Hand-over after the visit to a rack-server maker

They need a hot-swap fan module: two counter-rotating fans in line in one duct, with finger guards, a plug and a hand-worked fixing. A technician drops it into the bay from above while the server runs; air passes through it horizontally. They expect 100,000 modules a year and want to pay no more than 25 euros each.

**Cooling**
- Carry off 450 W with a 15 °C air rise, against 300 Pa.
- If one fan stops, the other must keep air moving forward.
- Runs day and night for five years, in air up to 50 °C.
- Disk drives stand close by: rotors balanced to ISO 21940 G6.3.

**Room and mass**
- 112 mm across, 95 mm along the insertion direction and 75 mm along the air, everything included.
- 375 g at most.
- Both fan faces to the 80 mm fan standard (80 x 80 mm, 4.3 mm holes on a 71.5 mm square), for their flow rig.

**What the bay gives us**
- 12 V, 8 A at most in steady running. Each fan has its own speed command and tachometer signal.
- A blind-mate header, 2 x 4 ways at 3.0 mm pitch, 5 A a contact, facing the module as it drops in. It may sit 0.8 mm off either way and lets go at up to 28 N.
- An M4 thread, up to 0.5 mm off.
- The wall on the outlet side has two upright grooves, 3.2 mm wide and 2 mm deep, 76.8 mm between centres.
- They will place the header and the thread to our drawing.

**Safety and service**
- No guard opening wider than 8 mm. A finger pressing with 10 N on either face must not reach a rotor.
- Large plastic parts to UL 94 V-0.
- One person swaps it within a minute, without tools and with no loose parts.

## Design

**What the heat and the bay ask**

Warm air weighs about 1.1 kg/m³, so 450 W at a 15 °C rise needs 450 / (1.1 x 1005 x 15) = 0.027 m³/s. Between a 44 mm hub and a 76.4 mm duct there are 3,060 mm² of passage, so the air moves at 8.9 m/s. The other loads are a 10 N finger on a guard, 28 N at the header when the module is pulled, and unbalance at 15,000 rpm, which is 250 Hz.

**Two short stages in one duct**

The easy route is two bought 80 x 38 mm fans in a row. They take 76 mm before any guard, and the bay gives 75 mm. I make two 28 mm stages that join back to back. With 2 mm guards, 3.5 mm rails and 2 mm rivet heads, the whole is 65.5 mm deep.

Each frame holds its motor on seven struts behind the rotor. The struts line up across the joint and act as fixed vanes between the stages. Seven shares no factor with five inlet blades or four outlet blades, so no two blades of a rotor pass struts at the same moment.

Die-cast aluminium frames would be stiffer. The two frames hold about 60 cm³, and aluminium is some 1.1 g/cm³ heavier than glass-filled PBT. That adds 66 g and takes 335 g to about 400 g, over the limit. PBT-GF30 V0 it is.

**Plug and screw beside the duct**

A plug under the fan would add its 18 mm to the 80 mm frame: 98 mm against 95 mm allowed. So a bracket on one side carries both plug and screw. The module is then 101 mm across and 84.6 mm along the insertion direction with the knob sprung out.

**One motor, used twice**

Two equal motors placed back to back turn opposite ways. Tube, shaft, bush, cup, magnet, stator and board are therefore the same in both stages, which serves the price. So does a single-phase winding: it needs four power switches where three phases need six. Its weakness is the dead point. The air gap closes from 0.9 to 0.4 mm over each pole shoe, so the rotor parks past that point and starts the right way.

The magnet is a bonded NdFeB ring, 35 x 32 x 10 mm. I estimate 32 W at the shaft with it and 22 to 28 W with ferrite in the same room, both still to be tested. I pay for the stronger ring because one stage may have to work alone.

At 84 W the module draws 7 A, too much for one 5 A contact. Each stage has its own board and four leads, so each supply contact carries 3.5 A and one failed board leaves the other stage running. For live plugging the board ramps its 88 µF at 9 V/ms, which draws 0.8 A.

**Keeping the rotor true**

Five years of hot, continuous running rules out oil-fed sleeves, so each shaft runs in two 4 x 9 x 4 mm ball bearings. A coil spring (2.5 active coils, 0.5 mm wire, 5 mm mean diameter, 2.0 N/mm) is pressed from 6 to 3.5 mm and preloads both by 5 N. I estimate the air's thrust at 3 N at most, so the bearings stay loaded.

The bearings are bonded into a turned brass tube, because a press fit would take up their play. The frame is moulded round the tube. A 3 mm dish and six struts 5 mm deep make the base stiff; the seventh, which carries the leads, is wider and 3.5 mm deep.

G6.3 at 250 turns a second allows 6.3 / 1571 = 4 µm of offset. Sixteen pockets in each hub's face and sixteen in its foot take balancing putty.

**Blades that leave a plain mould**

The inlet blades drop 15.5 mm over 62°, the outlet blades over 72°. Without slip they would advance at 22.5 and 19.4 m/s, more than twice the 8.9 m/s needed; the difference goes into pressure. Blade pitches are 72° and 90°, so no blade overlaps the next and the mould opens without slides. Tips run 0.8 to 0.9 mm from the straight duct.

Each impeller is moulded over a drawn steel cup and through its four holes, so it cannot slip.

**A guard that a finger cannot push in**

Four rings leave gaps of 6.7 mm. The hub lies 2.6 mm under the bars. Two diagonals share 10 N, and each is a bar 2 mm wide over a 76.6 mm span. Round 2 mm bars with held ends would sink 6.5 mm. Bars 3.4 mm deep sink about 1.3 mm and block no more air.

The outlet guard also carries two rails. They stand 1.5 mm beyond the rivet heads and so reach into the bay's grooves.

**Finding the header and letting go**

The plug floats 1 mm each way in its panel. The screw's ferrule floats 0.4 mm in the shelf, and the screw has another 0.2 mm in the ferrule. A spring holds the screw out, with its tip inside the ferrule, until a finger pushes the knob in 4.5 mm.

On removal the knob takes the 28 N. The shelf behind it spans 17.7 mm between two webs and is 11.8 x 1.6 mm beside the hole: 28 x 17.7 / 4 = 124 N mm, or 25 MPa, about half of what PC-ABS bears. The stress peak at the hole's edge is not in this sum and has to be worked out.

**Making it at 100,000 a year**

- Frames: PBT moulded round the tube, with four slides to open the corners behind the flanges.
- Impellers: PBT moulded over the cup.
- Guards and bracket: PC-ABS V0. The guards part at the widest line of their bars; the bracket is drawn across its wall, with slides for its holes.
- Cup: 1.2 mm steel, drawn in one stroke, pierced and zinc plated.
- Tube and bush: brass, turned. Shaft: stainless 420, turned, hardened and ground.
- Preload spring: coiled from steel wire. Driver board: FR4, etched and reflowed.

Bearings, clips, magnets, wound stators, plug, captive screw, washer and push rivets are bought.

**Putting it together**

1. Mould the frames round their tubes. Solder each stator and its leads to the board and bond the stator on the tube.
2. Stake the bush in the cup, press in the shaft, mould on the impeller, bond in the magnet and balance.
3. Bond in the bearings, add spring and rotor, and fit the clip from behind.
4. Lay the leads in the hollow strut and snap the stages together. Two layers of 1.3 mm lead in a 2.3 mm gap are pinched fast.
5. Fit the captive screw to the bracket, slide the bracket's ears behind the flanges, and fix guards and ears with eight rivets.
6. Slide the plug into its panel and insert the crimped leads.

**Check against the brief**

- Room: met, 101 x 84.6 x 65.5 mm of 112 x 95 x 75 mm.
- Mass: met, 335 g of 375 g.
- Fan faces: met on the frames, 80 mm with 4.3 mm holes on 71.5 mm. Rivets fill the holes in a finished module, so this stays open: the buyer must say whether the flow rig can take the fan before they go in.
- 450 W at 15 °C and 300 Pa: to be tested. Nothing seals the blade tips.
- One fan stopped: separate boards and feeds; the remaining flow is to be tested.
- Current: 7 A at full load by rating; to be tested.
- Speed command and tachometer: each stage has its own two leads for them; the signals are to be tested.
- Header and thread offset: 1 mm and 0.6 mm of float for 0.8 mm and 0.5 mm. That leaves 0.2 mm and 0.1 mm for the module's own tolerances, which must be added up before release.
- 28 N pull: 25 MPa in the shelf by calculation; to be tested.
- Grooves: met; rail and nub together are under 2.8 mm wide where they enter the 3.2 mm, and 76.9 mm between centres for 76.8 mm.
- Openings: met, 6.7 mm at the widest, of 8 mm.
- 10 N finger: about 1.3 mm of 2.6 mm at the centre by calculation; to be tested, also on the rings between spokes.
- V-0: met for frames, impellers, guards and bracket. The small rivets and the plug are plain nylon; whether the plug may be is a question for the buyer.
- Balance: each rotor is corrected to G6.3; to be tested in the module. The shaft's 0.01 mm of play in its bearings can alone put it 5 µm off centre, over the 4 µm allowed, so it needs a closer fit first.
- Five years at 50 °C: to be tested.
- Swap within a minute: to be tested. No tool is needed and the screw stays on. The screw's cross recess takes a driver, but the brief allows none, so I must ask the buyer for finger room at the knob.
- Price: not costed; to be worked out against 25 euros before release. Shared motor parts, the single-phase drive and the snapped joint serve it.

The weak spot I watch is vibration. I estimate the motor on its base at 245 to 270 Hz at rest, close to running speed. Spinning at full speed, its forward whirl rises to an estimated 315 to 345 Hz, clear of 250 Hz. The backward whirl falls to about 175 Hz and is crossed on the way up, though unbalance hardly drives it. A run-up test has to confirm this.

design.py (build123d, millimetres) builds the pieces and their assembly, and ends with product, the parts list, where each made piece names the folder of its shop programs. Its other words: bodies: what moves as one, the first standing still; joins: how the copies of a body hold; joints: a tree, each at 0 in the pose drawn; flexible: thin and springy; stops: copies that meet at the end of a range; springs: their two ends; cables: drawn only; order: each copy with the way it comes from, and how far; show: about six seconds of the product at work; set: formed after fitting; hosted: borne by the machine named in part_of; part_of: the larger machine; yearly: how many are made in a year; spec: the ratings, loads, sizes and flows of such a product; tools: tool points with their payload; tolerances: datums, sizes and fits that matter, by piece. Part 1 of 2:

FILE: design.py
"""Hot-swap server fan module: two counter-rotating 80 mm stages, two guards, and a bracket with plug and captive screw."""
import math

from build123d import *


# Standard fan 80: face, hole square, holes
FAN, HOLE_PITCH, HOLE = 80, 71.5, 4.3
CORNER_R = 3.5
DRAFT = 0.6

# Guards; z = 0 is the face on the fan
GUARD_T, GUARD_EDGE = 2, 0.4
OPENING_D, OPENING_FLATS = 76.6, 71.5
RING_RADII = (7, 15.5, 24, 32.5)
RING_D, SPOKE_D, BAR_Z = 1.8, 2, 1.6
LONG_SPOKE, SHORT_SPOKE = 45, 37.8
RING_RISE, SPOKE_RISE = 1.7, 2.4  # rings and long spokes are deeper than wide, so that a finger does not press them on the hub
RAIL_W, RAIL_H, RAIL_L, RAIL_LEAD = 2, 3.5, 63, 2
NUB_D, NUB_PITCH = 2.4, 56
DIMPLE_D, DIMPLE_DEPTH, DIMPLE_AT = 2.5, 0.15, (35.5, -29)

# Frames; in all pieces of a stage z = 0 is the joint between the stages
STAGE, FLANGE = 28, 4
FLANGE_ROOT = STAGE - FLANGE - 0.06  # drafted, so that the flange has its thickness at the holes
DUCT_R, MOUTH_R, MOUTH_FLATS, MOUTH_Z = 38.2, 43.5, 77.4, 21.5
BARREL_R, FLARE_R, COLLAR_H, SKIN = 41.8, 45, 4.5, 1.5
INLET_CONE_Z, OUTLET_CONE_Z = 8, 11.5
POCKET_L = 33  # coring of the collar
RIB_ROOT, RIB_TIP, RIB_L, RIB_R = 3.2, 1.6, 4.6, 0.7
LEDGE_R, LEDGE_T = 47.7, 1.2
LOOP_W, LOOP_T, LOOP_H, WINDOW_W, WINDOW_H = 9, 0.8, 3.2, 4, 3.4
CATCH_Z, CATCH, CATCH_SET, CATCH_ANGLE = 2.1, 0.6, 0.25, 30  # each loop stays bent on its barb's slope and draws the stages together
LOOP_IN, LOOP_ROOT = LEDGE_R - LOOP_T, COLLAR_H - 0.9
SLIT = 1  # frees the loops in the wide corners
BASE_R, BASE_T, BOSS_R, BOSS_T, BASE_H = 22, 3, 7.5, 3.8, 5
STRUTS, STRUT_ANGLE, VANE_W = 7, 15, 2.6  # their number shares no factor with either rotor's blades
CHANNEL_W, CHANNEL_H, CHANNEL_WALL, SLOT_L = 6, 2.2, 1.3, 5  # for the leads
KEEPER_RADII, KEEPER_W, KEEPER_L, KEEPER_T = (26, 33), 2, 4.4, 0.8  # tabs that keep the leads in their channel
CLAMP_R, CLAMP_H = DUCT_R + 0.4, 1.15  # here the two frames pinch the leads between them
PEG_D, PEG_PLAY, PEG_H, PEG_R, PEG_ANGLES = 3, 0.2, 2.5, 15, (80, 230)  # the pegs slip in, since nothing backs the dishes while the stages are joined

# Round wire snap ring DIN 7993 A4 and its groove, on both shafts
SNAP_D, SNAP_WIRE, SNAP_GAP, GROOVE_D, GROOVE_R = 4, 0.8, 1, 3.2, 0.5

# Motor, to suit ball bearings 684 (4 x 9 x 4)
BEARING_BORE, BEARING_D, BEARING_W, BALL_D, RING_FACES = 4, 9, 4, 1.6, (5.6, 7.6)
BEARING_Z = (2.2, 14)
BEARING_SEAT = BEARING_D + 0.02  # the outer rings are bonded against their shoulders, and keep their play
SHAFT_D = BEARING_BORE - 0.01  # the inner rings slide, so that the spring can preload them
TUBE_D, TUBE_LAND_D, TUBE_H, STATOR_BORE = 12.5, 8, 19, 11
TUBE_SEAT_D = STATOR_BORE - 0.02  # bonded, since a press fit would close the bearing seat under it
ANCHOR_Z, ANCHOR_W, ANCHOR_DEPTH = 1.2, 1.1, 0.4
SHAFT_END, SHAFT_TIP_D, SHAFT_TAPER = 0.4, 3, 0.7
SHAFT_RING_Z = BEARING_Z[0] - SNAP_WIRE / 2
BOARD_Z, BOARD_T, BOARD_R, BOARD_HOLE = 4.3, 1, 20, 13  # the board hangs on the stator's posts, clear of the base
BOARD_KEY_R, BOARD_KEY_AT = 1.2, (-BOARD_R, 0)  # a rib in a notch turns the lead holes over their slot
HALL_R, HALL_LEAD = 15, 3  # the Hall latch lies inside the magnet's bore, away from the cup's rim, and some degrees before a gap between two poles
LEAD_R, LEAD_PITCH, LEAD_HOLE, WIRE_D = 16, 2.2, 1, 1.3  # AWG 22
PIN_R, PIN_D, PIN_HOLE, POST_D, TERMINAL_PITCH = 9.6, 0.8, 1, 2.6, 4.2
LEAD_HOLES = [(LEAD_R, (k - 1.5) * LEAD_PITCH) for k in range(4)]
TERMINAL_HOLES = [(0, -PIN_R - TERMINAL_PITCH), (0, -PIN_R)]
ANCHOR_HOLES = [(PIN_R, 0), (0, PIN_R), (-PIN_R, 0)]
CORE_Z, CORE_H, CORE_D, POLES = 11, 7, 31.2, 4
SHOE_T, SHOE_GAP, SHOE_TAPER, TOOTH_W, YOKE_R = 2, 2.4, 0.5, 6, 8.5
COIL_IN, COIL_L, COIL_W, COIL_BUILD = 8.6, 3.8, 11, 2.5
MAGNET_Z, MAGNET_H, MAGNET_BORE, MAGNET_PLAY = 9.2, 10, 32, 0.2  # the ring is brittle: it slips into the cup and is bonded with epoxy on a mandrel
CUP_D, CUP_T, CUP_BEND, CUP_RIM, CUP_TOP = 37.6, 1.2, 2.4, 7.8, 24
KEY_D, KEY_R, KEYS = 3, 13.2, 4
BUSH_D, BUSH_NECK, BUSH_BORE, BUSH_Z, BUSH_HEAD_D, BUSH_HEAD_H = 9, 7, 3.95, 21.5, 8, 0.6
BUSH_BLANK_NECK = BUSH_NECK - 0.05
SHAFT_TOP = CUP_TOP + BUSH_HEAD_H
PRELOAD_D, PRELOAD_WIRE, PRELOAD_FREE = 5.5, 0.5, 6  # 5 N
PRELOAD_Z = BEARING_Z[1] + BEARING_W
CHAMFER = 0.3

# Impellers
HUB_R, HUB_LEAN, HUB_FOOT, HUB_TOP, TIP_R = 22, 0.35, 7, 26, 37.5
BALANCE_POCKETS, BALANCE_W, BALANCE_ANGLE, BALANCE_DEPTH = 16, 2, 16, 1.2
FOOT_POCKET_W, FOOT_POCKET_DEPTH = 1.4, 2.5  # the second plane of balancing
# the blades' number, sweep and section
BLADE_LOW, BLADE_HIGH, BLADE_SKEW = 8, 23.5, 8
BLADE_STATIONS = ((0, 1), (0.12, 1.6), (0.26, 2), (0.42, 2.1), (0.59, 2), (0.79, 1.6), (1, 1))  # share of the depth, thickness
INLET_ROTOR = dict(blades=5, sweep=62, edges=(BLADE_HIGH, BLADE_LOW), shoulder=1, pocket_r=19, eye=(11.2, 12, 0.4))
OUTLET_ROTOR = dict(blades=4, sweep=72, edges=(BLADE_LOW, BLADE_HIGH), shoulder=1.8, pocket_r=16.5, eye=(0, 10, HUB_TOP - CUP_TOP))

# Heights in the product
OUTLET_Z = RAIL_H + GUARD_T
JOINT_Z = OUTLET_Z + STAGE
INLET_Z = JOINT_Z + STAGE
TOP_Z = INLET_Z + GUARD_T

# Bracket; x = 0 is the face on the fan, y and z are the product's
WALL, WEB, REACH = 2, 1.8, 21
SHELF_Y, SHELF_CUT = -29, 10
NOTCH_Z = (31, 54)
GUSSET_Z, GUSSET_Y = 55, -3
BAFFLE_Z, BAFFLE_Y = 35.5, 11.5
PANEL_Y, HOOD_Y, HOOD_Z, STAY_Y = 18.5, 31, 4.5, 23
WINDOW_Y, WINDOW_Z = (-11, 17), 11.5
EAR_W, EAR_T, EAR_RIB, EAR_RIB_H = FAN - HOLE_PITCH, 1.2, 1.1, 3.2
EAR_PLAY, EAR_LEAD = 0.1, 0.3  # the ears slip in between the flanges
EAR_Z = (OUTLET_Z + FLANGE + EAR_PLAY, INLET_Z - FLANGE - EAR_PLAY)

# Blind-mate receptacle, 3.0 mm pitch, 2 x 4, and its cut-out; the mating end
PLUG_X, PLUG_Z, PLUG_PITCH = 11.7, 20.6, 3
PLUG_FLANGE, PLUG_BODY, PLUG_NOSE, PLUG_BACK, PLUG_FLOAT = (16, 2, 29.4), (7, 14), 14.5, 3.5, 1
PLUG_WAYS = [(x * PLUG_PITCH, (k - 1.5) * PLUG_PITCH) for x in (-0.5, 0.5) for k in range(4)]
LUG_SPAN, LUG_W, LUG_T, LUG_PITCH, PLUG_SLIDE = 13, 2, 1.5, 12, 4  # four lugs pass notches and slide up behind the panel
PAWL_Z, PAWL_W, PAWL_H, PAWL_SPRING = -12, 2, 1, 0.7  # then a pawl drops into the cut-out
PLUG_GRIP = WEB + 0.2  # from flange to lugs, clear of the panel so that it floats

# Floating captive panel screw, ISO M4 x 0.7; z = 0 is the ferrule's shoulder
SCREW_X, SCREW_Z = 11.3, 46
SCREW_D, SCREW_PITCH, SCREW_L, SCREW_NECK, SCREW_LEAD = 4, 0.7, 15, 3, 0.7
HEAD_D, HEAD_COLLAR, HEAD_H, HEAD_Z = 7.6, 8.8, 3, 12.5
RECESS_D, RECESS_FLOOR, RECESS_DEPTH, RECESS_W = 4.8, 1.6, 2.4, 0.9
FERRULE_D, FERRULE_H = 9, 8
FERRULE_SHANK, FERRULE_BORE, FERRULE_FLOAT, FLOOR_Z, FLOOR_T = 6.4, 4.8, 0.4, 3.9, 0.8
FERRULE_GRIP = 1.9  # from shoulder to washer, clear of the drafted shelf so that it floats
WASHER_D, WASHER_BORE, WASHER_T, FLARE_D, FLARE_T = 9.5, 5.8, 0.6, 7, 0.4
SHELF_HOLE = FERRULE_SHANK + 2 * FERRULE_FLOAT
STROKE = HEAD_Z - FERRULE_H
LIFT_D, LIFT_WIRE = 5.4, 0.4
KNOB_D, KNOB_L, KNOB_BORE, KNOB_BAND, KNOB_FLUTES = 12.4, 10, 9.4, 2.5, 36

# Push rivets
RIVET_HEAD_D, RIVET_HEAD_H, RIVET_D, RIVET_BARB_D, RIVET_TAIL = 8, 2, 4, 5.2, 3.5

BELOW = (Align.CENTER, Align.CENTER, Align.MAX)
ABOVE = (Align.CENTER, Align.CENTER, Align.MIN)
OUTWARD = (Align.MIN, Align.CENTER, Align.MIN)
SLOPE = math.tan(math.radians(DRAFT))


def polar(radius, angle):
    return radius * math.cos(math.radians(angle)), radius * math.sin(math.radians(angle))


def turned(points):
    """A solid of revolution about z from (r, z) corners."""
    with BuildPart() as body:
        with BuildSketch(Plane.XZ):
            Polygon(*points, align=None)
        revolve(axis=Axis.Z)
    return body.part


def make_ring(outside, bore, height):
    with BuildPart() as ring:
        with BuildSketch():
            Circle(outside / 2)
            Circle(bore / 2, mode=Mode.SUBTRACT)
        extrude(amount=height)
    return ring.part


def make_short_spoke():
    """A round bar along z with a ball end."""
    with BuildPart() as spoke:
        with Locations((0, 0, RING_RADII[2])):
            Cylinder(SPOKE_D / 2, SHORT_SPOKE + SPOKE_D / 2 - RING_RADII[2], align=ABOVE)
        fillet(spoke.edges().sort_by(Axis.Z)[-1], 0.4 * SPOKE_D)
    return spoke.part


def bar_section(width, rise):
    """Round toward the fan, oval toward y."""
    with BuildSketch() as section:
        with BuildLine():
            CenterArc((0, 0), width / 2, 180, 180)
            EllipticalCenterArc((0, 0), width / 2, rise, start_angle=0, arc_size=180)
        make_face()
    return section.sketch


def make_long_spoke():
    """A deep bar along z that runs out on the plate."""
    deep, tip = bar_section(SPOKE_D, SPOKE_RISE), bar_section(0.7 * SPOKE_D, 0.5 * SPOKE_D)
    with BuildPart() as spoke:
        for at, section in ((0, deep), (OPENING_D / 2 + 2, deep), (LONG_SPOKE + SPOKE_D / 2, tip)):
            with BuildSketch(Plane.XY.offset(at)):
                add(section)
        loft(ruled=True)
    return spoke.part


def make_inlet_guard():
    with BuildPart() as guard:
        with BuildSketch():
            RectangleRounded(FAN, FAN, CORNER_R)
            with BuildSketch(mode=Mode.SUBTRACT):
                Circle(OPENING_D / 2)
                Rectangle(OPENING_FLATS, OPENING_FLATS, mode=Mode.INTERSECT)
        extrude(amount=GUARD_T)
        draft(guard.faces().sort_by(Axis.Z)[1:-1], Plane.XY.offset(BAR_Z), -2 * DRAFT)
        fillet(guard.faces().sort_by(Axis.Z)[-1].outer_wire().edges(), GUARD_EDGE)
        with GridLocations(HOLE_PITCH, HOLE_PITCH, 2, 2):
            Hole(HOLE / 2)
        with Locations((DIMPLE_AT[0], DIMPLE_AT[1], GUARD_T), (-DIMPLE_AT[0], DIMPLE_AT[1], GUARD_T)):
            Cylinder(DIMPLE_D / 2, 2 * DIMPLE_DEPTH, mode=Mode.SUBTRACT)
        with BuildSketch(Plane.XZ.rotated((0, 0, 20))):
            with Locations(*[(radius, BAR_Z) for radius in RING_RADII]):
                add(bar_section(RING_D, RING_RISE))
        revolve(axis=Axis.Z)
        short, long = make_short_spoke(), make_long_spoke()
        for k in range(8):
            out = Vector(1, 0, 0).rotate(Axis.Z, 45 * k)
            add(Plane((0, 0, BAR_Z), x_dir=Vector(0, 0, 1).cross(out), z_dir=out) * (long if k % 2 else short))
    return guard.part


def make_outlet_guard():
    """The inlet guard with two rails that run in the bay's guides."""
    top = GUARD_T + RAIL_H
    with BuildPart() as guard:
        add(make_inlet_guard())
        with BuildPart(mode=Mode.PRIVATE) as rail:
            with BuildSketch(Plane.XY.offset(BAR_Z)):
                with Locations(((FAN - RAIL_W) / 2 - 0.1, 0)):
                    Rectangle(RAIL_W, RAIL_L)
            extrude(amount=top - BAR_Z, taper=2)
            chamfer(rail.edges().group_by(Axis.Z)[-1].filter_by(Axis.X), RAIL_LEAD)
            with Locations((FAN / 2 - RAIL_W, 0, BAR_Z)), GridLocations(0, NUB_PITCH, 1, 2):
                Cone(NUB_D / 2, NUB_D / 3, top - BAR_Z - GUARD_EDGE, align=ABOVE)
        with PolarLocations(0, 2):
            add(rail.part)
    return guard.part


def barrel_outline(cone_z, inset=0):
    """The outside of a frame between its flats, as (r, z)."""
    return [(0, 0), (FLARE_R - inset, 0), (FLARE_R - inset, COLLAR_H), (BARREL_R - inset, cone_z),
            (BARREL_R - inset, MOUTH_Z), (FLARE_R - inset, FLANGE_ROOT), (FLARE_R - inset, STAGE), (0, STAGE)]


def make_frame(hand, cone_z, ledge_z):
    """What both frames share. hand: 1 inlet, -1 outlet, which lies on its back."""
    with BuildPart() as frame:
        add(turned(barrel_outline(cone_z)))
        # flange, its back drafted toward the corners
        add(turned([(0, FLANGE_ROOT), (FLARE_R, FLANGE_ROOT), (FLARE_R + 12, FLANGE_ROOT + 12 * SLOPE), (FLARE_R + 12, STAGE), (0, STAGE)]))
        # ledges: wide at two corners, narrow at all four
        with BuildSketch(Plane.XY.offset(ledge_z)):
            Circle(LEDGE_R)
            with PolarLocations(0, 2, 45 * hand + 45):
                Rectangle(FAN, FAN, align=(Align.MIN, Align.MIN), mode=Mode.SUBTRACT)
        extrude(amount=COLLAR_H - ledge_z)
        with Locations((0, 0, COLLAR_H - LEDGE_T)), PolarLocations(BARREL_R, 4, 45):
            Box(LEDGE_R - BARREL_R, LOOP_W, LEDGE_T, align=OUTWARD)
        with BuildSketch(Plane.XY.offset(COLLAR_H)) as ribs:
            with PolarLocations(BARREL_R - 1, 4, 45):
                Polygon((0, -RIB_ROOT / 2), (RIB_L, -RIB_TIP / 2), (RIB_L, RIB_TIP / 2), (0, RIB_ROOT / 2), align=None)
            fillet([v for v in ribs.vertices() if Vector(v.X, v.Y).length > BARREL_R], RIB_R)
        extrude(amount=STAGE - COLLAR_H)
        with BuildSketch():
            RectangleRounded(FAN, FAN, CORNER_R)
        extrude(amount=STAGE, mode=Mode.INTERSECT)
        with GridLocations(HOLE_PITCH, HOLE_PITCH, 2, 2):
            Hole(HOLE / 2)
        # duct and bell mouth
        with BuildPart(mode=Mode.SUBTRACT):
            add(turned([(0, 0), (DUCT_R, 0), (DUCT_R + MOUTH_Z * SLOPE, MOUTH_Z), (MOUTH_R, STAGE), (0, STAGE)]))
            with BuildSketch(Plane.XY.offset(STAGE)):
                Rectangle(MOUTH_FLATS, MOUTH_FLATS)
            extrude(amount=-STAGE, taper=DRAFT, mode=Mode.INTERSECT)
        # pockets that core the collar, a skin inside the flats
        with BuildPart(mode=Mode.SUBTRACT):
            add(turned([(DUCT_R + SKIN, 0), (FLARE_R - SKIN, 0), (FLARE_R - SKIN - 0.2, COLLAR_H - 0.7),
                        (DUCT_R + SKIN + 1.3, cone_z - 2.2), (DUCT_R + SKIN + 0.2, cone_z - 2.2)]))
            with BuildSketch():
                with PolarLocations(DUCT_R - 4, 4, 45):
                    Rectangle(FAN / 4, POCKET_L, align=(Align.MIN, Align.CENTER))
                Rectangle(FAN - 2 * SKIN + 0.6, FAN - 2 * SKIN + 0.6, mode=Mode.INTERSECT)
            extrude(amount=cone_z, taper=1, mode=Mode.INTERSECT)
        add(make_motor_base().rotate(Axis.Z, hand * STRUT_ANGLE))
        add([way.rotate(Axis.Z, hand * STRUT_ANGLE) for way in (make_channel(), *make_keeper_windows())], mode=Mode.SUBTRACT)
    return frame.part


def make_motor_base():
    """Dish, boss, struts and the board's key; the wide strut that carries the leads lies along x."""
    span, pitch = DUCT_R + 0.7, 360 / STRUTS
    with BuildPart() as base:
        add(turned([(0, 0), (BASE_R, 0), (BASE_R - 0.1, BASE_H), (BASE_R - SKIN, BASE_H), (BASE_R - SKIN - 0.1, BASE_T),
                    (PEG_R - PEG_D, BASE_T), (BOSS_R, BOSS_T), (0, BOSS_T)]))
        with BuildSketch():
            with PolarLocations(BASE_R - 1, STRUTS - 1, pitch, 360 - pitch):
                Rectangle(span - BASE_R + 2, VANE_W, align=(Align.MIN, Align.CENTER))
        extrude(amount=BASE_H, taper=6)
        with BuildSketch():
            with Locations((BASE_R - 1, 0)):
                Rectangle(span - BASE_R + 1, CHANNEL_W + 2 * CHANNEL_WALL + 0.2, align=(Align.MIN, Align.CENTER))
        extrude(amount=CHANNEL_H + CHANNEL_WALL, taper=3)
        with Locations(BOARD_KEY_AT):
            Cone(BOARD_KEY_R - 0.1, BOARD_KEY_R - 0.3, BOARD_Z + BOARD_T, align=ABOVE)
        add(make_tube_outside(), mode=Mode.SUBTRACT)
    return base.part


def keeper_places():
    """On the channel's walls, left and right in turn; x points across the channel."""
    return [Location((r, side * CHANNEL_W / 2, 0), -90 * side) for r, side in zip(KEEPER_RADII, (1, -1))]


def make_channel():
    """The leads' way: down through the dish, along the back of the wide strut over two keepers, and out through the clamp."""
    with BuildPart() as channel:
        for end, height in ((CLAMP_R, CHANNEL_H), (FAN, CLAMP_H)):
            with BuildSketch():
                with Locations((LEAD_R, 0)):
                    Rectangle(end - LEAD_R, CHANNEL_W, align=(Align.MIN, Align.CENTER))
            extrude(amount=height, taper=3)
        with BuildSketch():
            with Locations((LEAD_R + 1, 0)):
                RectangleRounded(SLOT_L, 4 * LEAD_PITCH + 0.4, 1.5)
        extrude(amount=BOSS_T, taper=3)
        with Locations(*keeper_places()):
            Box(KEEPER_L, KEEPER_W, KEEPER_T, align=OUTWARD, mode=Mode.SUBTRACT)
    return channel.part


def make_keeper_windows():
    """The strut's roof is open over each keeper."""
    with BuildPart() as window:
        with BuildSketch(Plane.XY.offset(KEEPER_T)):
            with Locations((0.2, 0)):
                Rectangle(KEEPER_L, KEEPER_W + 0.4, align=(Align.MIN, Align.CENTER))
        extrude(amount=BASE_H, taper=-3)
    return [place * window.part for place in keeper_places()]


def make_inlet_frame():
    """Carries the four latch loops, as they are before the barbs bend them, and two pegs."""
    with BuildPart() as frame:
        add(make_frame(1, INLET_CONE_Z, 0))
        with PolarLocations(FLARE_R, 4, 45):
            Box(FAN / 8, LOOP_W + 2 * SLIT, LOOP_ROOT, align=OUTWARD, mode=Mode.SUBTRACT)
            with GridLocations(0, LOOP_W + SLIT, 1, 2):
                Box(FAN / 8, SLIT, COLLAR_H, align=OUTWARD, mode=Mode.SUBTRACT)
        with Locations((0, 0, -LOOP_H)), PolarLocations(LOOP_IN, 4, 45):
            Box(LOOP_T, LOOP_W, LOOP_H + LOOP_ROOT, align=OUTWARD)
        with Locations((0, 0, -CATCH_Z)), PolarLocations(LOOP_IN, 4, 45):
            Box(LOOP_T, WINDOW_W, WINDOW_H, align=OUTWARD, mode=Mode.SUBTRACT)
        with Locations(*[polar(PEG_R, STRUT_ANGLE + a) for a in PEG_ANGLES]):
            Cylinder(PEG_D / 2, PEG_H, align=BELOW)
        chamfer(frame.edges().filter_by_position(Axis.Z, -PEG_H - 0.01, -PEG_H + 0.01).filter_by(GeomType.CIRCLE), CHAMFER)
    return frame.part


def make_outlet_frame():
    """Carries the four barbs and the holes for the pegs."""
    tip, heel, rest = LOOP_IN + CATCH, LOOP_IN - 0.3, LOOP_IN + CATCH_SET
    slope, ledge = math.tan(math.radians(CATCH_ANGLE)), COLLAR_H - LEDGE_T
    with BuildPart() as frame:
        add(make_frame(-1, OUTLET_CONE_Z, ledge))
        with BuildPart(mode=Mode.PRIVATE) as barb:
            with BuildSketch(Plane.XZ):
                Polygon((FLARE_R - 1, 0), (heel, 0), (tip, CATCH_Z - 0.5), *[(r, CATCH_Z + (rest - r) * slope) for r in (tip, heel)],
                        (heel, ledge), (FLARE_R - 1, ledge), align=None)
            extrude(amount=WINDOW_W / 2 - CHAMFER, both=True)
        with PolarLocations(0, 4, 45):
            add(barb.part)
        with BuildSketch():
            with Locations(*[polar(PEG_R, -STRUT_ANGLE - a) for a in PEG_ANGLES]):
                Circle((PEG_D + PEG_PLAY) / 2)
        extrude(amount=BASE_T, mode=Mode.SUBTRACT)
    return frame.part

def make_tube_outside():
    """The groove and a knurl anchor the tube in the frame; the stator sits on the shoulder."""
    r, seat, groove = TUBE_D / 2, TUBE_SEAT_D / 2, TUBE_D / 2 - ANCHOR_DEPTH
    return turned([(0, 0), (r, 0), (r, ANCHOR_Z), (groove, ANCHOR_Z), (groove, ANCHOR_Z + ANCHOR_W), (r, ANCHOR_Z + ANCHOR_W),
                   (r, CORE_Z), (seat, CORE_Z), (seat, TUBE_H - CHAMFER), (seat - CHAMFER, TUBE_H), (0, TUBE_H)])


def make_bearing_tube():
    seat, land, low, high = BEARING_SEAT / 2, TUBE_LAND_D / 2, BEARING_Z[0] + BEARING_W, BEARING_Z[1]
    with BuildPart() as tube:
        add(make_tube_outside())
        add(turned([(0, 0), (seat + CHAMFER, 0), (seat, CHAMFER), (seat, low), (land, low), (land, high), (seat, high),
                    (seat, TUBE_H - CHAMFER), (seat + CHAMFER, TUBE_H), (0, TUBE_H)]), mode=Mode.SUBTRACT)
    return tube.part


def make_shaft():
    """The tapered end opens the snap ring on its way to the groove."""
    r = SHAFT_D / 2
    with BuildPart() as shaft:
        add(turned([(0, SHAFT_END), (SHAFT_TIP_D / 2, SHAFT_END), (r, SHAFT_END + SHAFT_TAPER), (r, SHAFT_TOP - CHAMFER),
                    (r - CHAMFER, SHAFT_TOP), (0, SHAFT_TOP)]))
        with Locations((0, 0, SHAFT_RING_Z)):
            Torus(GROOVE_D / 2 + GROOVE_R, GROOVE_R, mode=Mode.SUBTRACT)
    return shaft.part


def make_bush(staked=True):
    """Its neck is spun over onto the cup."""
    bore, neck, under = BUSH_BORE / 2, (BUSH_NECK if staked else BUSH_BLANK_NECK) / 2, CUP_TOP - CUP_T
    if staked:
        end = [(neck, CUP_TOP), (BUSH_HEAD_D / 2, CUP_TOP), (BUSH_HEAD_D / 2, SHAFT_TOP), (bore, SHAFT_TOP)]
    else:
        top = CUP_TOP + BUSH_HEAD_H * (BUSH_HEAD_D**2 - BUSH_BORE**2) / (BUSH_NECK**2 - BUSH_BORE**2)
        end = [(neck, top), (bore, top)]
    return turned([(bore, BUSH_Z), (BUSH_D / 2, BUSH_Z), (BUSH_D / 2, under), (neck, under), *end])


def make_cup_form(diameter, top, bend):
    with BuildPart() as form:
        with Locations((0, 0, CUP_RIM)):
            Cylinder(diameter / 2, top - CUP_RIM, align=ABOVE)
        fillet(form.edges().sort_by(Axis.Z)[-1], bend)
    return form.part


def make_rotor_cup():
    with BuildPart() as cup:
        add(make_cup_form(CUP_D, CUP_TOP, CUP_BEND + CUP_T))
        add(make_cup_form(CUP_D - 2 * CUP_T, CUP_TOP - CUP_T, CUP_BEND), mode=Mode.SUBTRACT)
        with Locations((0, 0, CUP_TOP)):
            Hole(BUSH_NECK / 2)
            with PolarLocations(KEY_R, KEYS):
                Hole(KEY_D / 2)
    return cup.part


def blade_stations(sweep, edges):
    """(angle, height, thickness) from the leading to the trailing edge."""
    lead, trail = edges
    return [(-sweep * k / (len(BLADE_STATIONS) - 1), lead + share * (trail - lead), thick)
            for k, (share, thick) in enumerate(BLADE_STATIONS)]


def blade_plane(angle):
    """Its x runs out along the blade; it passes beside the axis, which sweeps the tip forward."""
    return Plane(Rot(0, 0, angle) * Plane.XZ.offset(BLADE_SKEW).location)


def make_under_blades(blades, sweep, edges):
    """What lies under the mould's parting, which runs through the middle of each blade and ramps up to the next."""
    stations = [(angle, height) for angle, height, _ in blade_stations(sweep, edges)] + [(-360 / blades, edges[0])]
    with BuildPart() as sector:
        for angle, height in stations:
            with BuildSketch(blade_plane(angle)):
                Polygon((HUB_R - 3.5, -FAN), (FAN, -FAN), (FAN, height), (HUB_R - 3.5, height), align=None)
        loft(ruled=True)
    return [place * sector.part for place in PolarLocations(0, blades)]


def make_impeller(blades, sweep, edges, shoulder, pocket_r, eye):
    """Turns anticlockwise seen from its own face; moulded over the cup, and through its holes into a ring that seats the magnet."""
    root, tip = (math.sqrt(r**2 - BLADE_SKEW**2) for r in (HUB_R - SKIN, TIP_R))
    under = make_under_blades(blades, sweep, edges)
    ceiling, seat = CUP_TOP - CUP_T, MAGNET_Z + MAGNET_H
    with BuildPart() as impeller:
        # the hub is drafted upward over the blades and downward under them
        add(turned([(0, HUB_FOOT), (HUB_R + HUB_LEAN, HUB_FOOT), (HUB_R, HUB_TOP), (0, HUB_TOP)]))
        fillet(impeller.edges().sort_by(Axis.Z)[-1], shoulder)
        add(under, mode=Mode.SUBTRACT)
        add(turned([(0, HUB_FOOT), (HUB_R - HUB_LEAN, HUB_FOOT), (HUB_R, BLADE_HIGH + 0.3), (0, BLADE_HIGH + 0.3)]))
        add(make_cup_form(CUP_D, CUP_TOP, CUP_BEND + CUP_T), mode=Mode.SUBTRACT)
        Cylinder(CUP_D / 2, CUP_RIM, align=ABOVE, mode=Mode.SUBTRACT)
        inner, outer, depth = eye
        add(turned([(inner, HUB_TOP), (inner, HUB_TOP - depth), (outer, HUB_TOP - depth), (outer + depth / 8, HUB_TOP)]), mode=Mode.SUBTRACT)
        with Locations((0, 0, CUP_TOP)):
            Cylinder(BUSH_HEAD_D / 2, BUSH_HEAD_H, align=ABOVE, mode=Mode.SUBTRACT)
            with PolarLocations(KEY_R, KEYS):
                Cylinder(KEY_D / 2, CUP_T, align=BELOW)
        with BuildPart():
            add(turned([(KEY_R - KEY_D, ceiling), (KEY_R - KEY_D + 0.2, ceiling - 1), (MAGNET_BORE / 2 - 1, ceiling - 1), (MAGNET_BORE / 2, seat),
                        (CUP_D / 2, seat), (CUP_D / 2, ceiling)]))
            add(make_cup_form(CUP_D - 2 * CUP_T, ceiling, CUP_BEND), mode=Mode.INTERSECT)
        with BuildPart(mode=Mode.PRIVATE) as blade:
            for angle, height, thick in blade_stations(sweep, edges):
                with BuildSketch(blade_plane(angle)):
                    with Locations((root, height)):
                        Rectangle(tip - root, thick, align=(Align.MIN, Align.CENTER))
            loft()
        with PolarLocations(0, blades):
            add(blade.part)
        # pockets for putty in face and foot: the finished rotor is balanced in these two planes, to ISO 21940 G6.3
        with BuildSketch(Plane.XY.offset(HUB_TOP)):
            with PolarLocations(pocket_r, BALANCE_POCKETS):
                RectangleRounded(BALANCE_W, pocket_r * math.radians(BALANCE_ANGLE), 0.5)
        extrude(amount=-BALANCE_DEPTH, taper=3, mode=Mode.SUBTRACT)
        with BuildSketch(Plane.XY.offset(HUB_FOOT)):
            with PolarLocations(CUP_D / 2, BALANCE_POCKETS):
                Rectangle(2 * FOOT_POCKET_W, CUP_D / 2 * math.radians(BALANCE_ANGLE))
        extrude(amount=FOOT_POCKET_DEPTH, taper=3, mode=Mode.SUBTRACT)
    return impeller.part


def make_inlet_impeller():
    return make_impeller(**INLET_ROTOR)


def make_outlet_impeller():
    return make_impeller(**OUTLET_ROTOR)


def make_stator():
    """Bought: four wound poles on a bobbin, with two terminal pins and three pins that only carry the board."""
    r, half = CORE_D / 2, 180 / POLES
    with BuildPart() as stator:
        # the air gap closes anticlockwise over each shoe: the rotor parks past its dead point and starts that way
        with BuildSketch(mode=Mode.PRIVATE) as shoe:
            with BuildLine():
                face = ThreePointArc(polar(r - SHOE_TAPER, -half), polar(r - SHOE_TAPER / 2, 0), polar(r, half))
                Polyline(face @ 1, (0, 0), face @ 0)
            make_face()
        with BuildSketch(Plane.XY.offset(CORE_Z)):
            with PolarLocations(0, POLES, half):
                add(shoe.sketch)
            Circle(r - SHOE_T, mode=Mode.SUBTRACT)
            with PolarLocations(r, POLES):
                Rectangle(3 * SHOE_T, SHOE_GAP, mode=Mode.SUBTRACT)
            with PolarLocations(0, 2, 45, 180):
                Rectangle(CORE_D - SHOE_T, TOOTH_W)
            Circle(YOKE_R)
        extrude(amount=CORE_H)
        with BuildPart(mode=Mode.PRIVATE) as coil:
            with BuildSketch(Plane.YZ.offset(COIL_IN)):
                with Locations((0, CORE_Z + CORE_H / 2)):
                    RectangleRounded(COIL_W, CORE_H + 2 * COIL_BUILD, COIL_BUILD)
            extrude(amount=COIL_L)
        with PolarLocations(0, POLES, 45):
            add(coil.part)
        with Locations((0, 0, CORE_Z)):
            Cylinder(PIN_R, 1, align=ABOVE)
            Hole(STATOR_BORE / 2)
        with Locations((0, 0, BOARD_Z + BOARD_T)), Locations(*TERMINAL_HOLES, *ANCHOR_HOLES):
            Cylinder(POST_D / 2, CORE_Z + 1 - BOARD_Z - BOARD_T, align=ABOVE)
            Cylinder(PIN_D / 2, BOARD_T + 0.6, align=BELOW)
    return stator.part


def make_driver_board():
    with BuildPart() as board:
        with BuildSketch():
            Circle(BOARD_R)
            Circle(BOARD_HOLE / 2, mode=Mode.SUBTRACT)
            with Locations(*LEAD_HOLES):
                Circle(LEAD_HOLE / 2, mode=Mode.SUBTRACT)
            with Locations(*TERMINAL_HOLES, *ANCHOR_HOLES):
                Circle(PIN_HOLE / 2, mode=Mode.SUBTRACT)
            with Locations(BOARD_KEY_AT):
                Circle(BOARD_KEY_R, mode=Mode.SUBTRACT)
        extrude(amount=BOARD_T)
    return board.part


def make_bearing_inner():
    """Bought: the inner ring, with its raceway."""
    with BuildPart() as ring:
        add(make_ring(RING_FACES[0], BEARING_BORE, BEARING_W))
        with Locations((0, 0, BEARING_W / 2)):
            Torus((BEARING_BORE + BEARING_D) / 4, BALL_D / 2 + 0.01, mode=Mode.SUBTRACT)
    return ring.part


def make_bearing_outer():
    """Bought: the outer ring, with its shields below the faces and its row of balls."""
    with BuildPart() as ring:
        add(make_ring(BEARING_D, RING_FACES[1], BEARING_W))
        with Locations((0, 0, CHAMFER)):
            add(make_ring(BEARING_D, RING_FACES[0] + 0.2, BEARING_W - 2 * CHAMFER))
        with Locations((0, 0, BEARING_W / 2)):
            Torus((BEARING_BORE + BEARING_D) / 4, BALL_D / 2)
    return ring.part


def make_snap_ring():
    """Bought, as it lies in its groove."""
    gap = math.degrees(2 * math.asin(SNAP_GAP / SNAP_D))
    with BuildPart() as ring:
        Torus(SNAP_D / 2, SNAP_WIRE / 2, major_angle=360 - gap, rotation=(0, 0, gap / 2))
    return ring.part


def make_cutout():
    """The plug floats in it both ways, between its body and its pawl; the notches let the lugs in."""
    top, bottom = PLUG_BODY[1] / 2 + PLUG_FLOAT, PAWL_Z - PLUG_FLOAT
    with BuildSketch() as cutout:
        with Locations((0, (top + bottom) / 2)):
            RectangleRounded(PLUG_BODY[0] + 2 * PLUG_FLOAT, top - bottom, 0.3)
        with Locations((0, -PLUG_SLIDE)), GridLocations(0, LUG_PITCH, 1, 2):
            RectangleRounded(LUG_SPAN + 0.6, LUG_W + 0.4, 0.3)
    return cutout.sketch


def make_bracket():
    half, low = FAN / 2, RAIL_H
    back = SHELF_Y + WEB

    def patch(y0, y1, z0, z1, mode=Mode.ADD):
        with Locations(((y0 + y1) / 2, (z0 + z1) / 2)):
            Rectangle(y1 - y0, z1 - z0, mode=mode)

    with BuildPart() as bracket:
        # wall, with room for a finger at the knob and a window for the leads
        with BuildSketch(Plane.YZ):
            patch(-half, half, low, TOP_Z)
            patch(-half, SHELF_Y, *NOTCH_Z, Mode.SUBTRACT)
            patch(*WINDOW_Y, WINDOW_Z, BAFFLE_Z, Mode.SUBTRACT)
        extrude(amount=WALL)
        # shelf, lip, gusset and baffle; the plug's panel, hood and stay
        with BuildSketch(Plane.YZ.offset(WALL)):
            patch(SHELF_Y, back, low, TOP_Z)
            patch(-half, back, TOP_Z - WEB, TOP_Z)
            patch(SHELF_Y, GUSSET_Y, GUSSET_Z, GUSSET_Z + WEB)
            patch(SHELF_Y, BAFFLE_Y, BAFFLE_Z, BAFFLE_Z + WEB)
            patch(PANEL_Y, PANEL_Y + WEB, HOOD_Z, BAFFLE_Z + WEB)
            patch(PANEL_Y, HOOD_Y, HOOD_Z, HOOD_Z + WEB)
            patch(PANEL_Y, HOOD_Y, BAFFLE_Z, BAFFLE_Z + WEB)
        extrude(amount=REACH - WALL, taper=DRAFT)
        with BuildSketch(Plane.XZ.offset(-back)):
            Polygon((WALL, low), (REACH, low), (REACH, low + SHELF_CUT), align=None)
        extrude(amount=WEB, mode=Mode.SUBTRACT)
        with BuildSketch(Plane.XY.offset(GUSSET_Z)):
            Polygon((WALL, GUSSET_Y), (REACH, back), (REACH, GUSSET_Y), align=None)
        with BuildSketch(Plane.XY.offset(BAFFLE_Z)):
            Polygon((WALL, HOOD_Y), (REACH, STAY_Y), (REACH, HOOD_Y), align=None)
        extrude(amount=WEB, mode=Mode.SUBTRACT)
        with BuildSketch(Plane.XZ.offset(-SHELF_Y)):
            with Locations((SCREW_X, SCREW_Z)):
                Circle(SHELF_HOLE / 2)
        with BuildSketch(Plane.XZ.offset(-PANEL_Y)):
            with Locations((PLUG_X, PLUG_Z)):
                add(make_cutout())
        extrude(amount=-WEB, mode=Mode.SUBTRACT)
        # ears behind the flanges
        for y in (-HOLE_PITCH / 2, HOLE_PITCH / 2):
            add(Location((0, y, EAR_Z[0])) * make_ear())
            add(Location((0, y, EAR_Z[1]), (180, 0, 0)) * make_ear())
    return bracket.part


def make_ear():
    """Lies on z = 0, with a sloping rib along each edge; all of it is drafted toward its tip."""
    r, lean = EAR_W / 2, EAR_W / 2 * SLOPE
    with BuildPart() as ear:
        with BuildSketch(Plane.XZ):
            Polygon((0, -lean), (0, EAR_RIB_H), (-r, EAR_RIB_H - 0.6), (-EAR_W, EAR_T), (-EAR_W, EAR_LEAD), (-1.5 * r, lean / 2), align=None)
        extrude(amount=r, both=True)
        with BuildSketch(Plane.YZ):
            with Locations((0, EAR_T + lean)):
                Rectangle(EAR_W - 2 * EAR_RIB - 4 * lean, EAR_RIB_H, align=(Align.CENTER, Align.MIN))
        extrude(amount=-EAR_W, taper=-DRAFT, mode=Mode.SUBTRACT)
        with BuildSketch():
            with Locations((-r, 0)):
                Circle(r - lean)
                Polygon((0, r - lean), (0, lean - r), (r, -r), (r, r), align=None)
                Circle(HOLE / 2, mode=Mode.SUBTRACT)
        extrude(amount=EAR_RIB_H, both=True, mode=Mode.INTERSECT)
    return ear.part


def make_plug():
    """Bought: mates toward +y; the flange lies on y = 0, and four stiff lugs behind the panel take the mating push."""
    width, thick, length = PLUG_FLANGE
    with BuildPart() as plug:
        # flange, with its spring slots and pockets
        with BuildSketch(Plane.XZ):
            Rectangle(width, length)
            with GridLocations(width, LUG_PITCH, 2, 2):
                Rectangle(8, LUG_W, mode=Mode.SUBTRACT)
            with PolarLocations(0, 2):
                for y, w in ((13.5, 4.5), (11, 2.5)):
                    Polygon((0, y), (-w, y - w), (0.9 - w, y - w), (0, y - 0.9), (w - 0.9, y - w), (w, y - w), align=None, mode=Mode.SUBTRACT)
        extrude(amount=thick)
        with BuildSketch(Plane.XZ.offset(thick)):
            with GridLocations(10.5, 25, 2, 2):
                Rectangle(3, 2)
            with GridLocations(11.8, 0, 2, 1):
                Rectangle(2.4, 8)
        extrude(amount=-1, mode=Mode.SUBTRACT)
        with BuildSketch(Plane.XZ.offset(thick)):
            with PolarLocations(0, 2):
                Polygon((0, 13), (-5, 8), (5, 8), align=None)
        extrude(amount=PAWL_SPRING - thick, mode=Mode.SUBTRACT)
        # body, eight silos and their contact cavities
        with BuildSketch(Plane.XZ.offset(PLUG_BACK)):
            Rectangle(*PLUG_BODY)
        extrude(amount=-PLUG_BACK - PLUG_NOSE / 2)
        with BuildSketch(Plane.XZ):
            with Locations(*PLUG_WAYS):
                RectangleRounded(2.5, 2.5, 0.4)
        extrude(amount=-PLUG_NOSE)
        with BuildSketch(Plane.XZ.offset(PLUG_BACK)):
            with Locations(*PLUG_WAYS):
                Rectangle(2.2, 2.2)
        with BuildSketch(Plane.XZ.offset(2 - PLUG_NOSE)):
            with Locations(*PLUG_WAYS):
                Rectangle(1.2, 1.2)
        extrude(amount=-2, mode=Mode.SUBTRACT)
        with BuildSketch(Plane.XZ.offset(-PLUG_GRIP)):
            with GridLocations(0, LUG_PITCH, 1, 2):
                Rectangle(LUG_SPAN, LUG_W)
        extrude(amount=-LUG_T)
        with BuildSketch(Plane.XZ):
            with Locations((0, PAWL_Z)):
                Rectangle(PAWL_W, PAWL_W / 2, align=(Align.CENTER, Align.MIN))
        extrude(amount=-PAWL_H)
    return plug.part


def make_ferrule():
    """Bought, as set: it floats in the shelf, and is flared over a steel washer that lies on a step of its shank."""
    r, shank, step, bore = FERRULE_D / 2, FERRULE_SHANK / 2, WASHER_BORE / 2, FERRULE_BORE / 2
    hole, cup, back = SCREW_NECK / 2 + 0.2, LIFT_D / 2 + 0.2, -FERRULE_GRIP - WASHER_T
    return turned([(bore, FLOOR_Z), (hole, FLOOR_Z), (hole, FLOOR_Z + FLOOR_T), (cup, FLOOR_Z + FLOOR_T), (cup, FERRULE_H),
                   (r - CHAMFER, FERRULE_H), (r, FERRULE_H - CHAMFER), (r, 0), (shank, 0), (shank, -FERRULE_GRIP), (step, -FERRULE_GRIP), (step, back),
                   (FLARE_D / 2, back), (FLARE_D / 2, back - FLARE_T), (bore, back - FLARE_T)])


def make_screw_head():
    # a collar with eighteen teeth keys the knob
    with BuildPart() as head:
        with Locations((0, 0, HEAD_Z)):
            Cylinder(HEAD_D / 2, HEAD_H, align=ABOVE)
        with BuildSketch(Plane.XY.offset(HEAD_Z + HEAD_H / 3)):
            with PolarLocations(0, 3, angular_range=60):
                RegularPolygon(HEAD_COLLAR / 2, 6)
        extrude(amount=HEAD_H / 3)
    return head.part


def make_captive_screw():
    """Bought: M4 with a pointed lead and a cross recess no. 2; the ferrule's floor keeps it by its neck."""
    r, neck, tip, top = SCREW_D / 2, SCREW_NECK / 2, HEAD_Z - SCREW_L, HEAD_Z + HEAD_H
    with BuildPart() as screw:
        add(turned([(0, tip), (r - SCREW_LEAD, tip), (r, tip + SCREW_LEAD), (r, FLOOR_Z), (neck, FLOOR_Z), (neck, HEAD_Z), (0, HEAD_Z)]))
        add(make_screw_head())
        for plane in (Plane.XZ, Plane.YZ):
            with BuildSketch(plane):
                with Locations((0, top)):
                    Polygon((-RECESS_D / 2, 0), (-RECESS_FLOOR / 2, -RECESS_DEPTH), (RECESS_FLOOR / 2, -RECESS_DEPTH), (RECESS_D / 2, 0), align=None)
            extrude(amount=RECESS_W / 2, both=True, mode=Mode.SUBTRACT)
    return screw.part


def make_knob():
    """Bought: the captive screw's cap."""
    top = HEAD_Z + HEAD_H
    low, r, bore = top - KNOB_L, KNOB_D / 2, KNOB_BORE / 2
    with BuildPart() as knob:
        add(turned([(bore + 0.1, low), (r, low), (r - 0.15, top - 0.5), (r - 0.6, top), (r - 1.1, top), (r - 1.2, top - 0.2), (r - 1.6, top - 0.2),
                    (r - 1.7, top), (0, top), (0, HEAD_Z + CHAMFER), (bore, HEAD_Z + CHAMFER)]))
        add(make_screw_head(), mode=Mode.SUBTRACT)
        with Locations((0, 0, low + KNOB_BAND)), PolarLocations(r + 0.1, KNOB_FLUTES):
            Cone(0.36, 0.44, KNOB_L, align=ABOVE, mode=Mode.SUBTRACT)
    return knob.part


def make_push_rivet(grip):
    """Bought, as set: the head lies on z = 0, and the pin has spread four legs behind the grip."""
    r, end = RIVET_D / 2, -grip - RIVET_TAIL
    with BuildPart() as rivet:
        with BuildSketch(Plane.XZ):
            with BuildLine():
                Polyline((0, RIVET_HEAD_H), (0, end), (r - 0.4, end), (RIVET_BARB_D / 2, -grip - 0.8), (RIVET_BARB_D / 2, -grip), (r, -grip),
                         (r, 0), (RIVET_HEAD_D / 2, 0), (RIVET_HEAD_D / 2, 0.5))
                TangentArc((0, RIVET_HEAD_H), (RIVET_HEAD_D / 2, 0.5), tangent=(1, 0))
            make_face()
        revolve(axis=Axis.Z)
        with Locations((0, 0, end)):
            with PolarLocations(0, 2, 45, 180):
                Box(RIVET_HEAD_D, 0.9, RIVET_TAIL + grip / 2, align=ABOVE, mode=Mode.SUBTRACT)
            with Locations((0, 0, -0.6)):
                Cylinder(1.1, RIVET_TAIL + grip, align=ABOVE)
    return rivet.part


INLET = Location((0, 0, JOINT_Z))
OUTLET = INLET * Rot(180, 0, 0)
MOTORS = (INLET * Rot(0, 0, STRUT_ANGLE), OUTLET * Rot(0, 0, -STRUT_ANGLE))
SCREW = Location((FAN / 2 + SCREW_X, SHELF_Y + (WEB - FERRULE_GRIP) / 2, SCREW_Z), (90, 0, 0))
PLUG = Location((FAN / 2 + PLUG_X, PANEL_Y, PLUG_Z - 0.1))


def rivet_places(x):
    return [Location((x, y, z), (turn, 0, 0)) for z, turn in ((TOP_Z, 0), (RAIL_H, 180)) for y in (-HOLE_PITCH / 2, HOLE_PITCH / 2)]

if __name__ == "__main__":
    tube, shaft, bush, cup, stator, board = make_bearing_tube(), make_shaft(), make_bush(), make_rotor_cup(), make_stator(), make_driver_board()
    outer_ring, inner_ring = make_bearing_outer(), make_bearing_inner()
    magnet = make_ring(CUP_D - 2 * CUP_T - MAGNET_PLAY, MAGNET_BORE, MAGNET_H)
    preload = make_ring(PRELOAD_D, PRELOAD_D - 2 * PRELOAD_WIRE, BUSH_Z - PRELOAD_Z)
    lift = make_ring(LIFT_D, LIFT_D - 2 * LIFT_WIRE, HEAD_Z - FLOOR_Z - FLOOR_T)
    snap_ring = make_snap_ring()
    short_rivet, long_rivet = make_push_rivet(GUARD_T + FLANGE), make_push_rivet(GUARD_T + FLANGE + EAR_PLAY + EAR_T)
    assembly = Compound(children=[
        INLET * make_inlet_frame(),  # Inlet frame-1
        OUTLET * make_outlet_frame(),  # Outlet frame-1
        *[motor * tube for motor in MOTORS],  # Bearing tube
        *[motor * Pos(0, 0, BOARD_Z) * board for motor in MOTORS],  # Driver board
        *[motor * stator for motor in MOTORS],  # Stator
        *[motor * Pos(0, 0, z) * outer_ring for motor in MOTORS for z in BEARING_Z],  # Bearing outer ring
        *[motor * Pos(0, 0, z) * inner_ring for motor in MOTORS for z in BEARING_Z],  # Bearing inner ring
        *[motor * shaft for motor in MOTORS],  # Shaft
        *[motor * bush for motor in MOTORS],  # Bush
        *[motor * cup for motor in MOTORS],  # Rotor cup
        *[motor * Pos(0, 0, MAGNET_Z) * magnet for motor in MOTORS],  # Magnet ring
        *[motor * Pos(0, 0, PRELOAD_Z) * preload for motor in MOTORS],  # Preload spring
        *[motor * Pos(0, 0, SHAFT_RING_Z) * snap_ring for motor in MOTORS],  # Shaft clip
        MOTORS[0] * make_inlet_impeller(),  # Inlet impeller-1
        MOTORS[1] * make_outlet_impeller(),  # Outlet impeller-1
        Location((0, 0, INLET_Z)) * make_inlet_guard(),  # Inlet guard-1
        Location((0, 0, OUTLET_Z), (180, 0, 0)) * make_outlet_guard(),  # Outlet guard-1
        Location((FAN / 2, 0, 0)) * make_bracket(),  # Bracket-1
        *[place * short_rivet for place in rivet_places(-HOLE_PITCH / 2)],  # Short rivet
        *[place * long_rivet for place in rivet_places(HOLE_PITCH / 2)],  # Long rivet
        PLUG * make_plug(),  # Plug-1
        SCREW * make_ferrule(),  # Ferrule-1
        SCREW * Pos(0, 0, FLOOR_Z + FLOOR_T) * lift,  # Screw spring-1
        SCREW * make_captive_screw(),  # Captive screw-1
        SCREW * make_knob(),  # Knob-1
        SCREW * Pos(0, 0, -FERRULE_GRIP - WASHER_T) * make_ring(WASHER_D, WASHER_BORE, WASHER_T),  # Ferrule washer-1
    ])


def point(place, x, y, z):
    return [round(v, 2) for v in (place * Pos(x, y, z)).position]


def lead(stage, way, colour):
    """From its hole in the board, along the channel, through the clamp and the bracket's window, and in a loop to the plug."""
    motor, (x, y), side = MOTORS[stage], LEAD_HOLES[way], 1 - 2 * stage
    lane, kept, out = (way - 1.5) * (WIRE_D + 0.1), (KEEPER_T + CHANNEL_H) / 2, [*polar(1, STRUT_ANGLE), 0]
    slot = way if stage == 0 else 3 - way
    px, pz = PLUG_WAYS[4 * stage + slot]
    return {"d": WIRE_D, "finish": f"{colour} plastic", "through": [
        ["frame", point(motor, x, y, BOARD_Z + BOARD_T), [0, 0, -side]],
        ["frame", point(motor, x + SLOT_L, lane, kept), out],
        ["frame", point(motor, KEEPER_RADII[1] + KEEPER_W, lane, kept), out],
        ["frame", point(motor, CLAMP_R + 0.5, lane, CLAMP_H / 2), out],
        ["frame", point(motor, FAN / 2 + 2, lane, CLAMP_H / 2), out],
        ["frame", point(PLUG, px - 6, -13, pz / 2 + 7), [0, -1, -0.4]],
        ["frame", point(PLUG, px - 2, -19 - px, pz * 0.8 + 3), [1, 0, -0.4]],
        ["frame", point(PLUG, px, 1 - PLUG_BACK, pz), [0, 1, 0]]]}


def stage_steps(n, name):
    """n: 1 inlet, 2 outlet."""
    out, back = [0, 0, 3 - 2 * n], [0, 0, 2 * n - 3]
    return {"group": f"{name} stage", "steps": [
        {"put": [f"Bearing tube-{n}"]},
        {"put": [f"{name} frame-1"], "from": back, "travel": 30},
        {"group": f"{name} stator", "steps": [{"put": [f"Stator-{n}"]}, {"put": [f"Driver board-{n}"], "from": back, "travel": 10}]},
        {"put": [f"@{name} stator"], "from": out, "travel": 30},
        {"put": [f"Bearing outer ring-{2 * n - 1}", f"Bearing inner ring-{2 * n - 1}"], "from": back, "travel": 15},
        {"put": [f"Bearing outer ring-{2 * n}", f"Bearing inner ring-{2 * n}"], "from": out, "travel": 20},
        {"put": [f"Preload spring-{n}"], "from": out, "travel": 15},
        {"group": f"{name} rotor", "steps": [
            {"put": [f"Bush-{n}"]},
            {"put": [f"Rotor cup-{n}"], "from": out, "travel": 25},
            {"put": [f"Shaft-{n}"], "from": back, "travel": 25},  # after staking, up to an anvil on the bush's head
            {"put": [f"{name} impeller-1"], "from": out, "travel": 25},
            {"put": [f"Magnet ring-{n}"], "from": back, "travel": 25}]},
        {"put": [f"@{name} rotor"], "from": out, "travel": 35},  # once it is balanced
        {"put": [f"Shaft clip-{n}"], "from": back, "travel": 10}]}


STAGES = ((1, "Inlet"), (2, "Outlet"))
GREY, BLACK = "#d9d9d6 plastic", "#26262b plastic"
PANEL_SCREW = "captive panel screw M4 x 15, sprung, floating flare-in ferrule, green cap, cross recess"

product = {
    "name": "Hot-swap counter-rotating server fan module",
    "yearly": 100000,
    "part_of": "rack server",
    "pieces": {
        "Inlet frame": {"folder": "inlet_frame", "material": "PBT-GF30 V0", "finish": BLACK},
        "Outlet frame": {"folder": "outlet_frame", "material": "PBT-GF30 V0", "finish": BLACK},
        "Inlet impeller": {"folder": "inlet_impeller", "material": "PBT-GF30 V0", "finish": BLACK},
        "Outlet impeller": {"folder": "outlet_impeller", "material": "PBT-GF30 V0", "finish": BLACK},
        "Inlet guard": {"folder": "inlet_guard", "material": "PC-ABS V0", "finish": GREY},
        "Outlet guard": {"folder": "outlet_guard", "material": "PC-ABS V0", "finish": GREY},
        "Bracket": {"folder": "bracket", "material": "PC-ABS V0", "finish": GREY},
        "Bearing tube": {"folder": "bearing_tube", "material": "brass C360", "finish": "brass"},
        "Shaft": {"folder": "shaft", "material": "stainless steel 420", "finish": "stainless steel"},
        "Bush": {"folder": "bush", "material": "brass C260", "finish": "nickel", "set": True},
        "Rotor cup": {"folder": "rotor_cup", "material": "steel DC01", "finish": "zinc steel"},
        "Preload spring": {"folder": "preload_spring", "material": "spring steel", "finish": "steel"},
        "Driver board": {"folder": "driver_board", "material": "FR4", "finish": "green plastic"},
        # steel laminations, a nylon bobbin and copper; flow and pressure are those of both stages together, which share one stream
        "Stator": {"bought": "wound stator, M270-35A, 21 turns a pole of 0.5 wire, class F, bore 11 H8, gap tapered for anticlockwise start, brushless fan motor 12 V 42 W, one of two in series for 134 CFM 700 Pa", "finish": "copper", "material": "copper", "grams": 34},
        "Magnet ring": {"bought": "bonded NdFeB ring magnet 35 x 32 x 10, Br 0.6 T, four poles, epoxy coated", "finish": "dark grey plastic", "material": "bonded NdFeB", "grams": 10},
        "Bearing outer ring": {"bought": "BEARING 684"},
        "Bearing inner ring": {"bought": "BEARING 684"},
        "Shaft clip": {"bought": "round wire snap ring DIN 7993 A4, on a shaft 4, wire 0.8", "material": "spring steel", "finish": "steel, oiled", "grams": 0.05, "flexible": True},
        # one unit as sold, with its washer; its thread goes into the bay
        "Captive screw": {"bought": PANEL_SCREW, "finish": "zinc steel", "material": "bolt steel 23MnB4", "hosted": True,
                          "threads": [{"male": True, "d": SCREW_D, "pitch": SCREW_PITCH, "from": [0, 0, HEAD_Z - SCREW_L], "to": [0, 0, FLOOR_Z]}]},
        "Knob": {"bought": PANEL_SCREW, "material": "PC-ABS V0", "finish": "#74d421 plastic"},
        "Ferrule": {"bought": PANEL_SCREW, "material": "aluminium 5052-H32", "finish": "aluminium", "set": True},
        "Screw spring": {"bought": PANEL_SCREW, "material": "stainless steel 304", "finish": "stainless steel"},
        "Ferrule washer": {"bought": "retaining washer 5.8 x 9.5 x 0.6 for the ferrule", "material": "stainless steel 304", "finish": "stainless steel"},
        "Short rivet": {"bought": "nylon push rivet 4, grip 6", "finish": "black plastic", "material": "PA6", "flexible": True},
        "Long rivet": {"bought": "nylon push rivet 4, grip 7.3", "finish": "black plastic", "material": "PA6", "flexible": True},
        "Plug": {"bought": "blind-mate connector 2 x 4, 3.0 mm pitch, 5 A, slide-in panel mount, float 1", "finish": BLACK, "material": "PA6", "grams": 3},
    },
    "bodies": {
        "frame": ["Inlet frame-1"],
        # the preload spring turns with the rotor: it presses from the bush on the inner ring next to it
        **{f"{name} rotor": [f"{name} impeller-1", f"Rotor cup-{n}", f"Bush-{n}", f"Shaft-{n}", f"Magnet ring-{n}", f"Preload spring-{n}",
                             f"Shaft clip-{n}", f"Bearing inner ring-{2 * n - 1}", f"Bearing inner ring-{2 * n}"] for n, name in STAGES},
        "screw": ["Captive screw-1", "Knob-1"],
    },
    "joins": [
        *[join for n, name in STAGES for join in (
            [f"{name} frame-1", f"Bearing tube-{n}", "overmould"],
            [f"Stator-{n}", f"Bearing tube-{n}", "glue"],
            [f"Driver board-{n}", f"Stator-{n}", "solder"],
            [f"Bearing outer ring-{2 * n - 1}", f"Bearing tube-{n}", "glue"],
            [f"Bearing outer ring-{2 * n}", f"Bearing tube-{n}", "glue"],
            [f"{name} impeller-1", f"Rotor cup-{n}", "overmould"],
            [f"Bush-{n}", f"Rotor cup-{n}", "stake"],
            [f"Shaft-{n}", f"Bush-{n}", "press"],
            [f"Magnet ring-{n}", f"Rotor cup-{n}", "glue"],
            [f"Magnet ring-{n}", f"{name} impeller-1", "glue"],
            [f"Shaft clip-{n}", f"Shaft-{n}", "snap"])],
        ["Inlet frame-1", "Outlet frame-1", "snap"],
        # a pin spreads each rivet behind the last layer, and so holds guard, flange and ear together
        *[[f"Short rivet-{k}", "Inlet frame-1" if k < 3 else "Outlet frame-1", "snap"] for k in range(1, 5)],
        *[[f"Long rivet-{k}", "Bracket-1", "snap"] for k in range(1, 5)],
        ["Plug-1", "Bracket-1", "snap"],
        ["Ferrule-1", "Ferrule washer-1", "stake"],
    ],
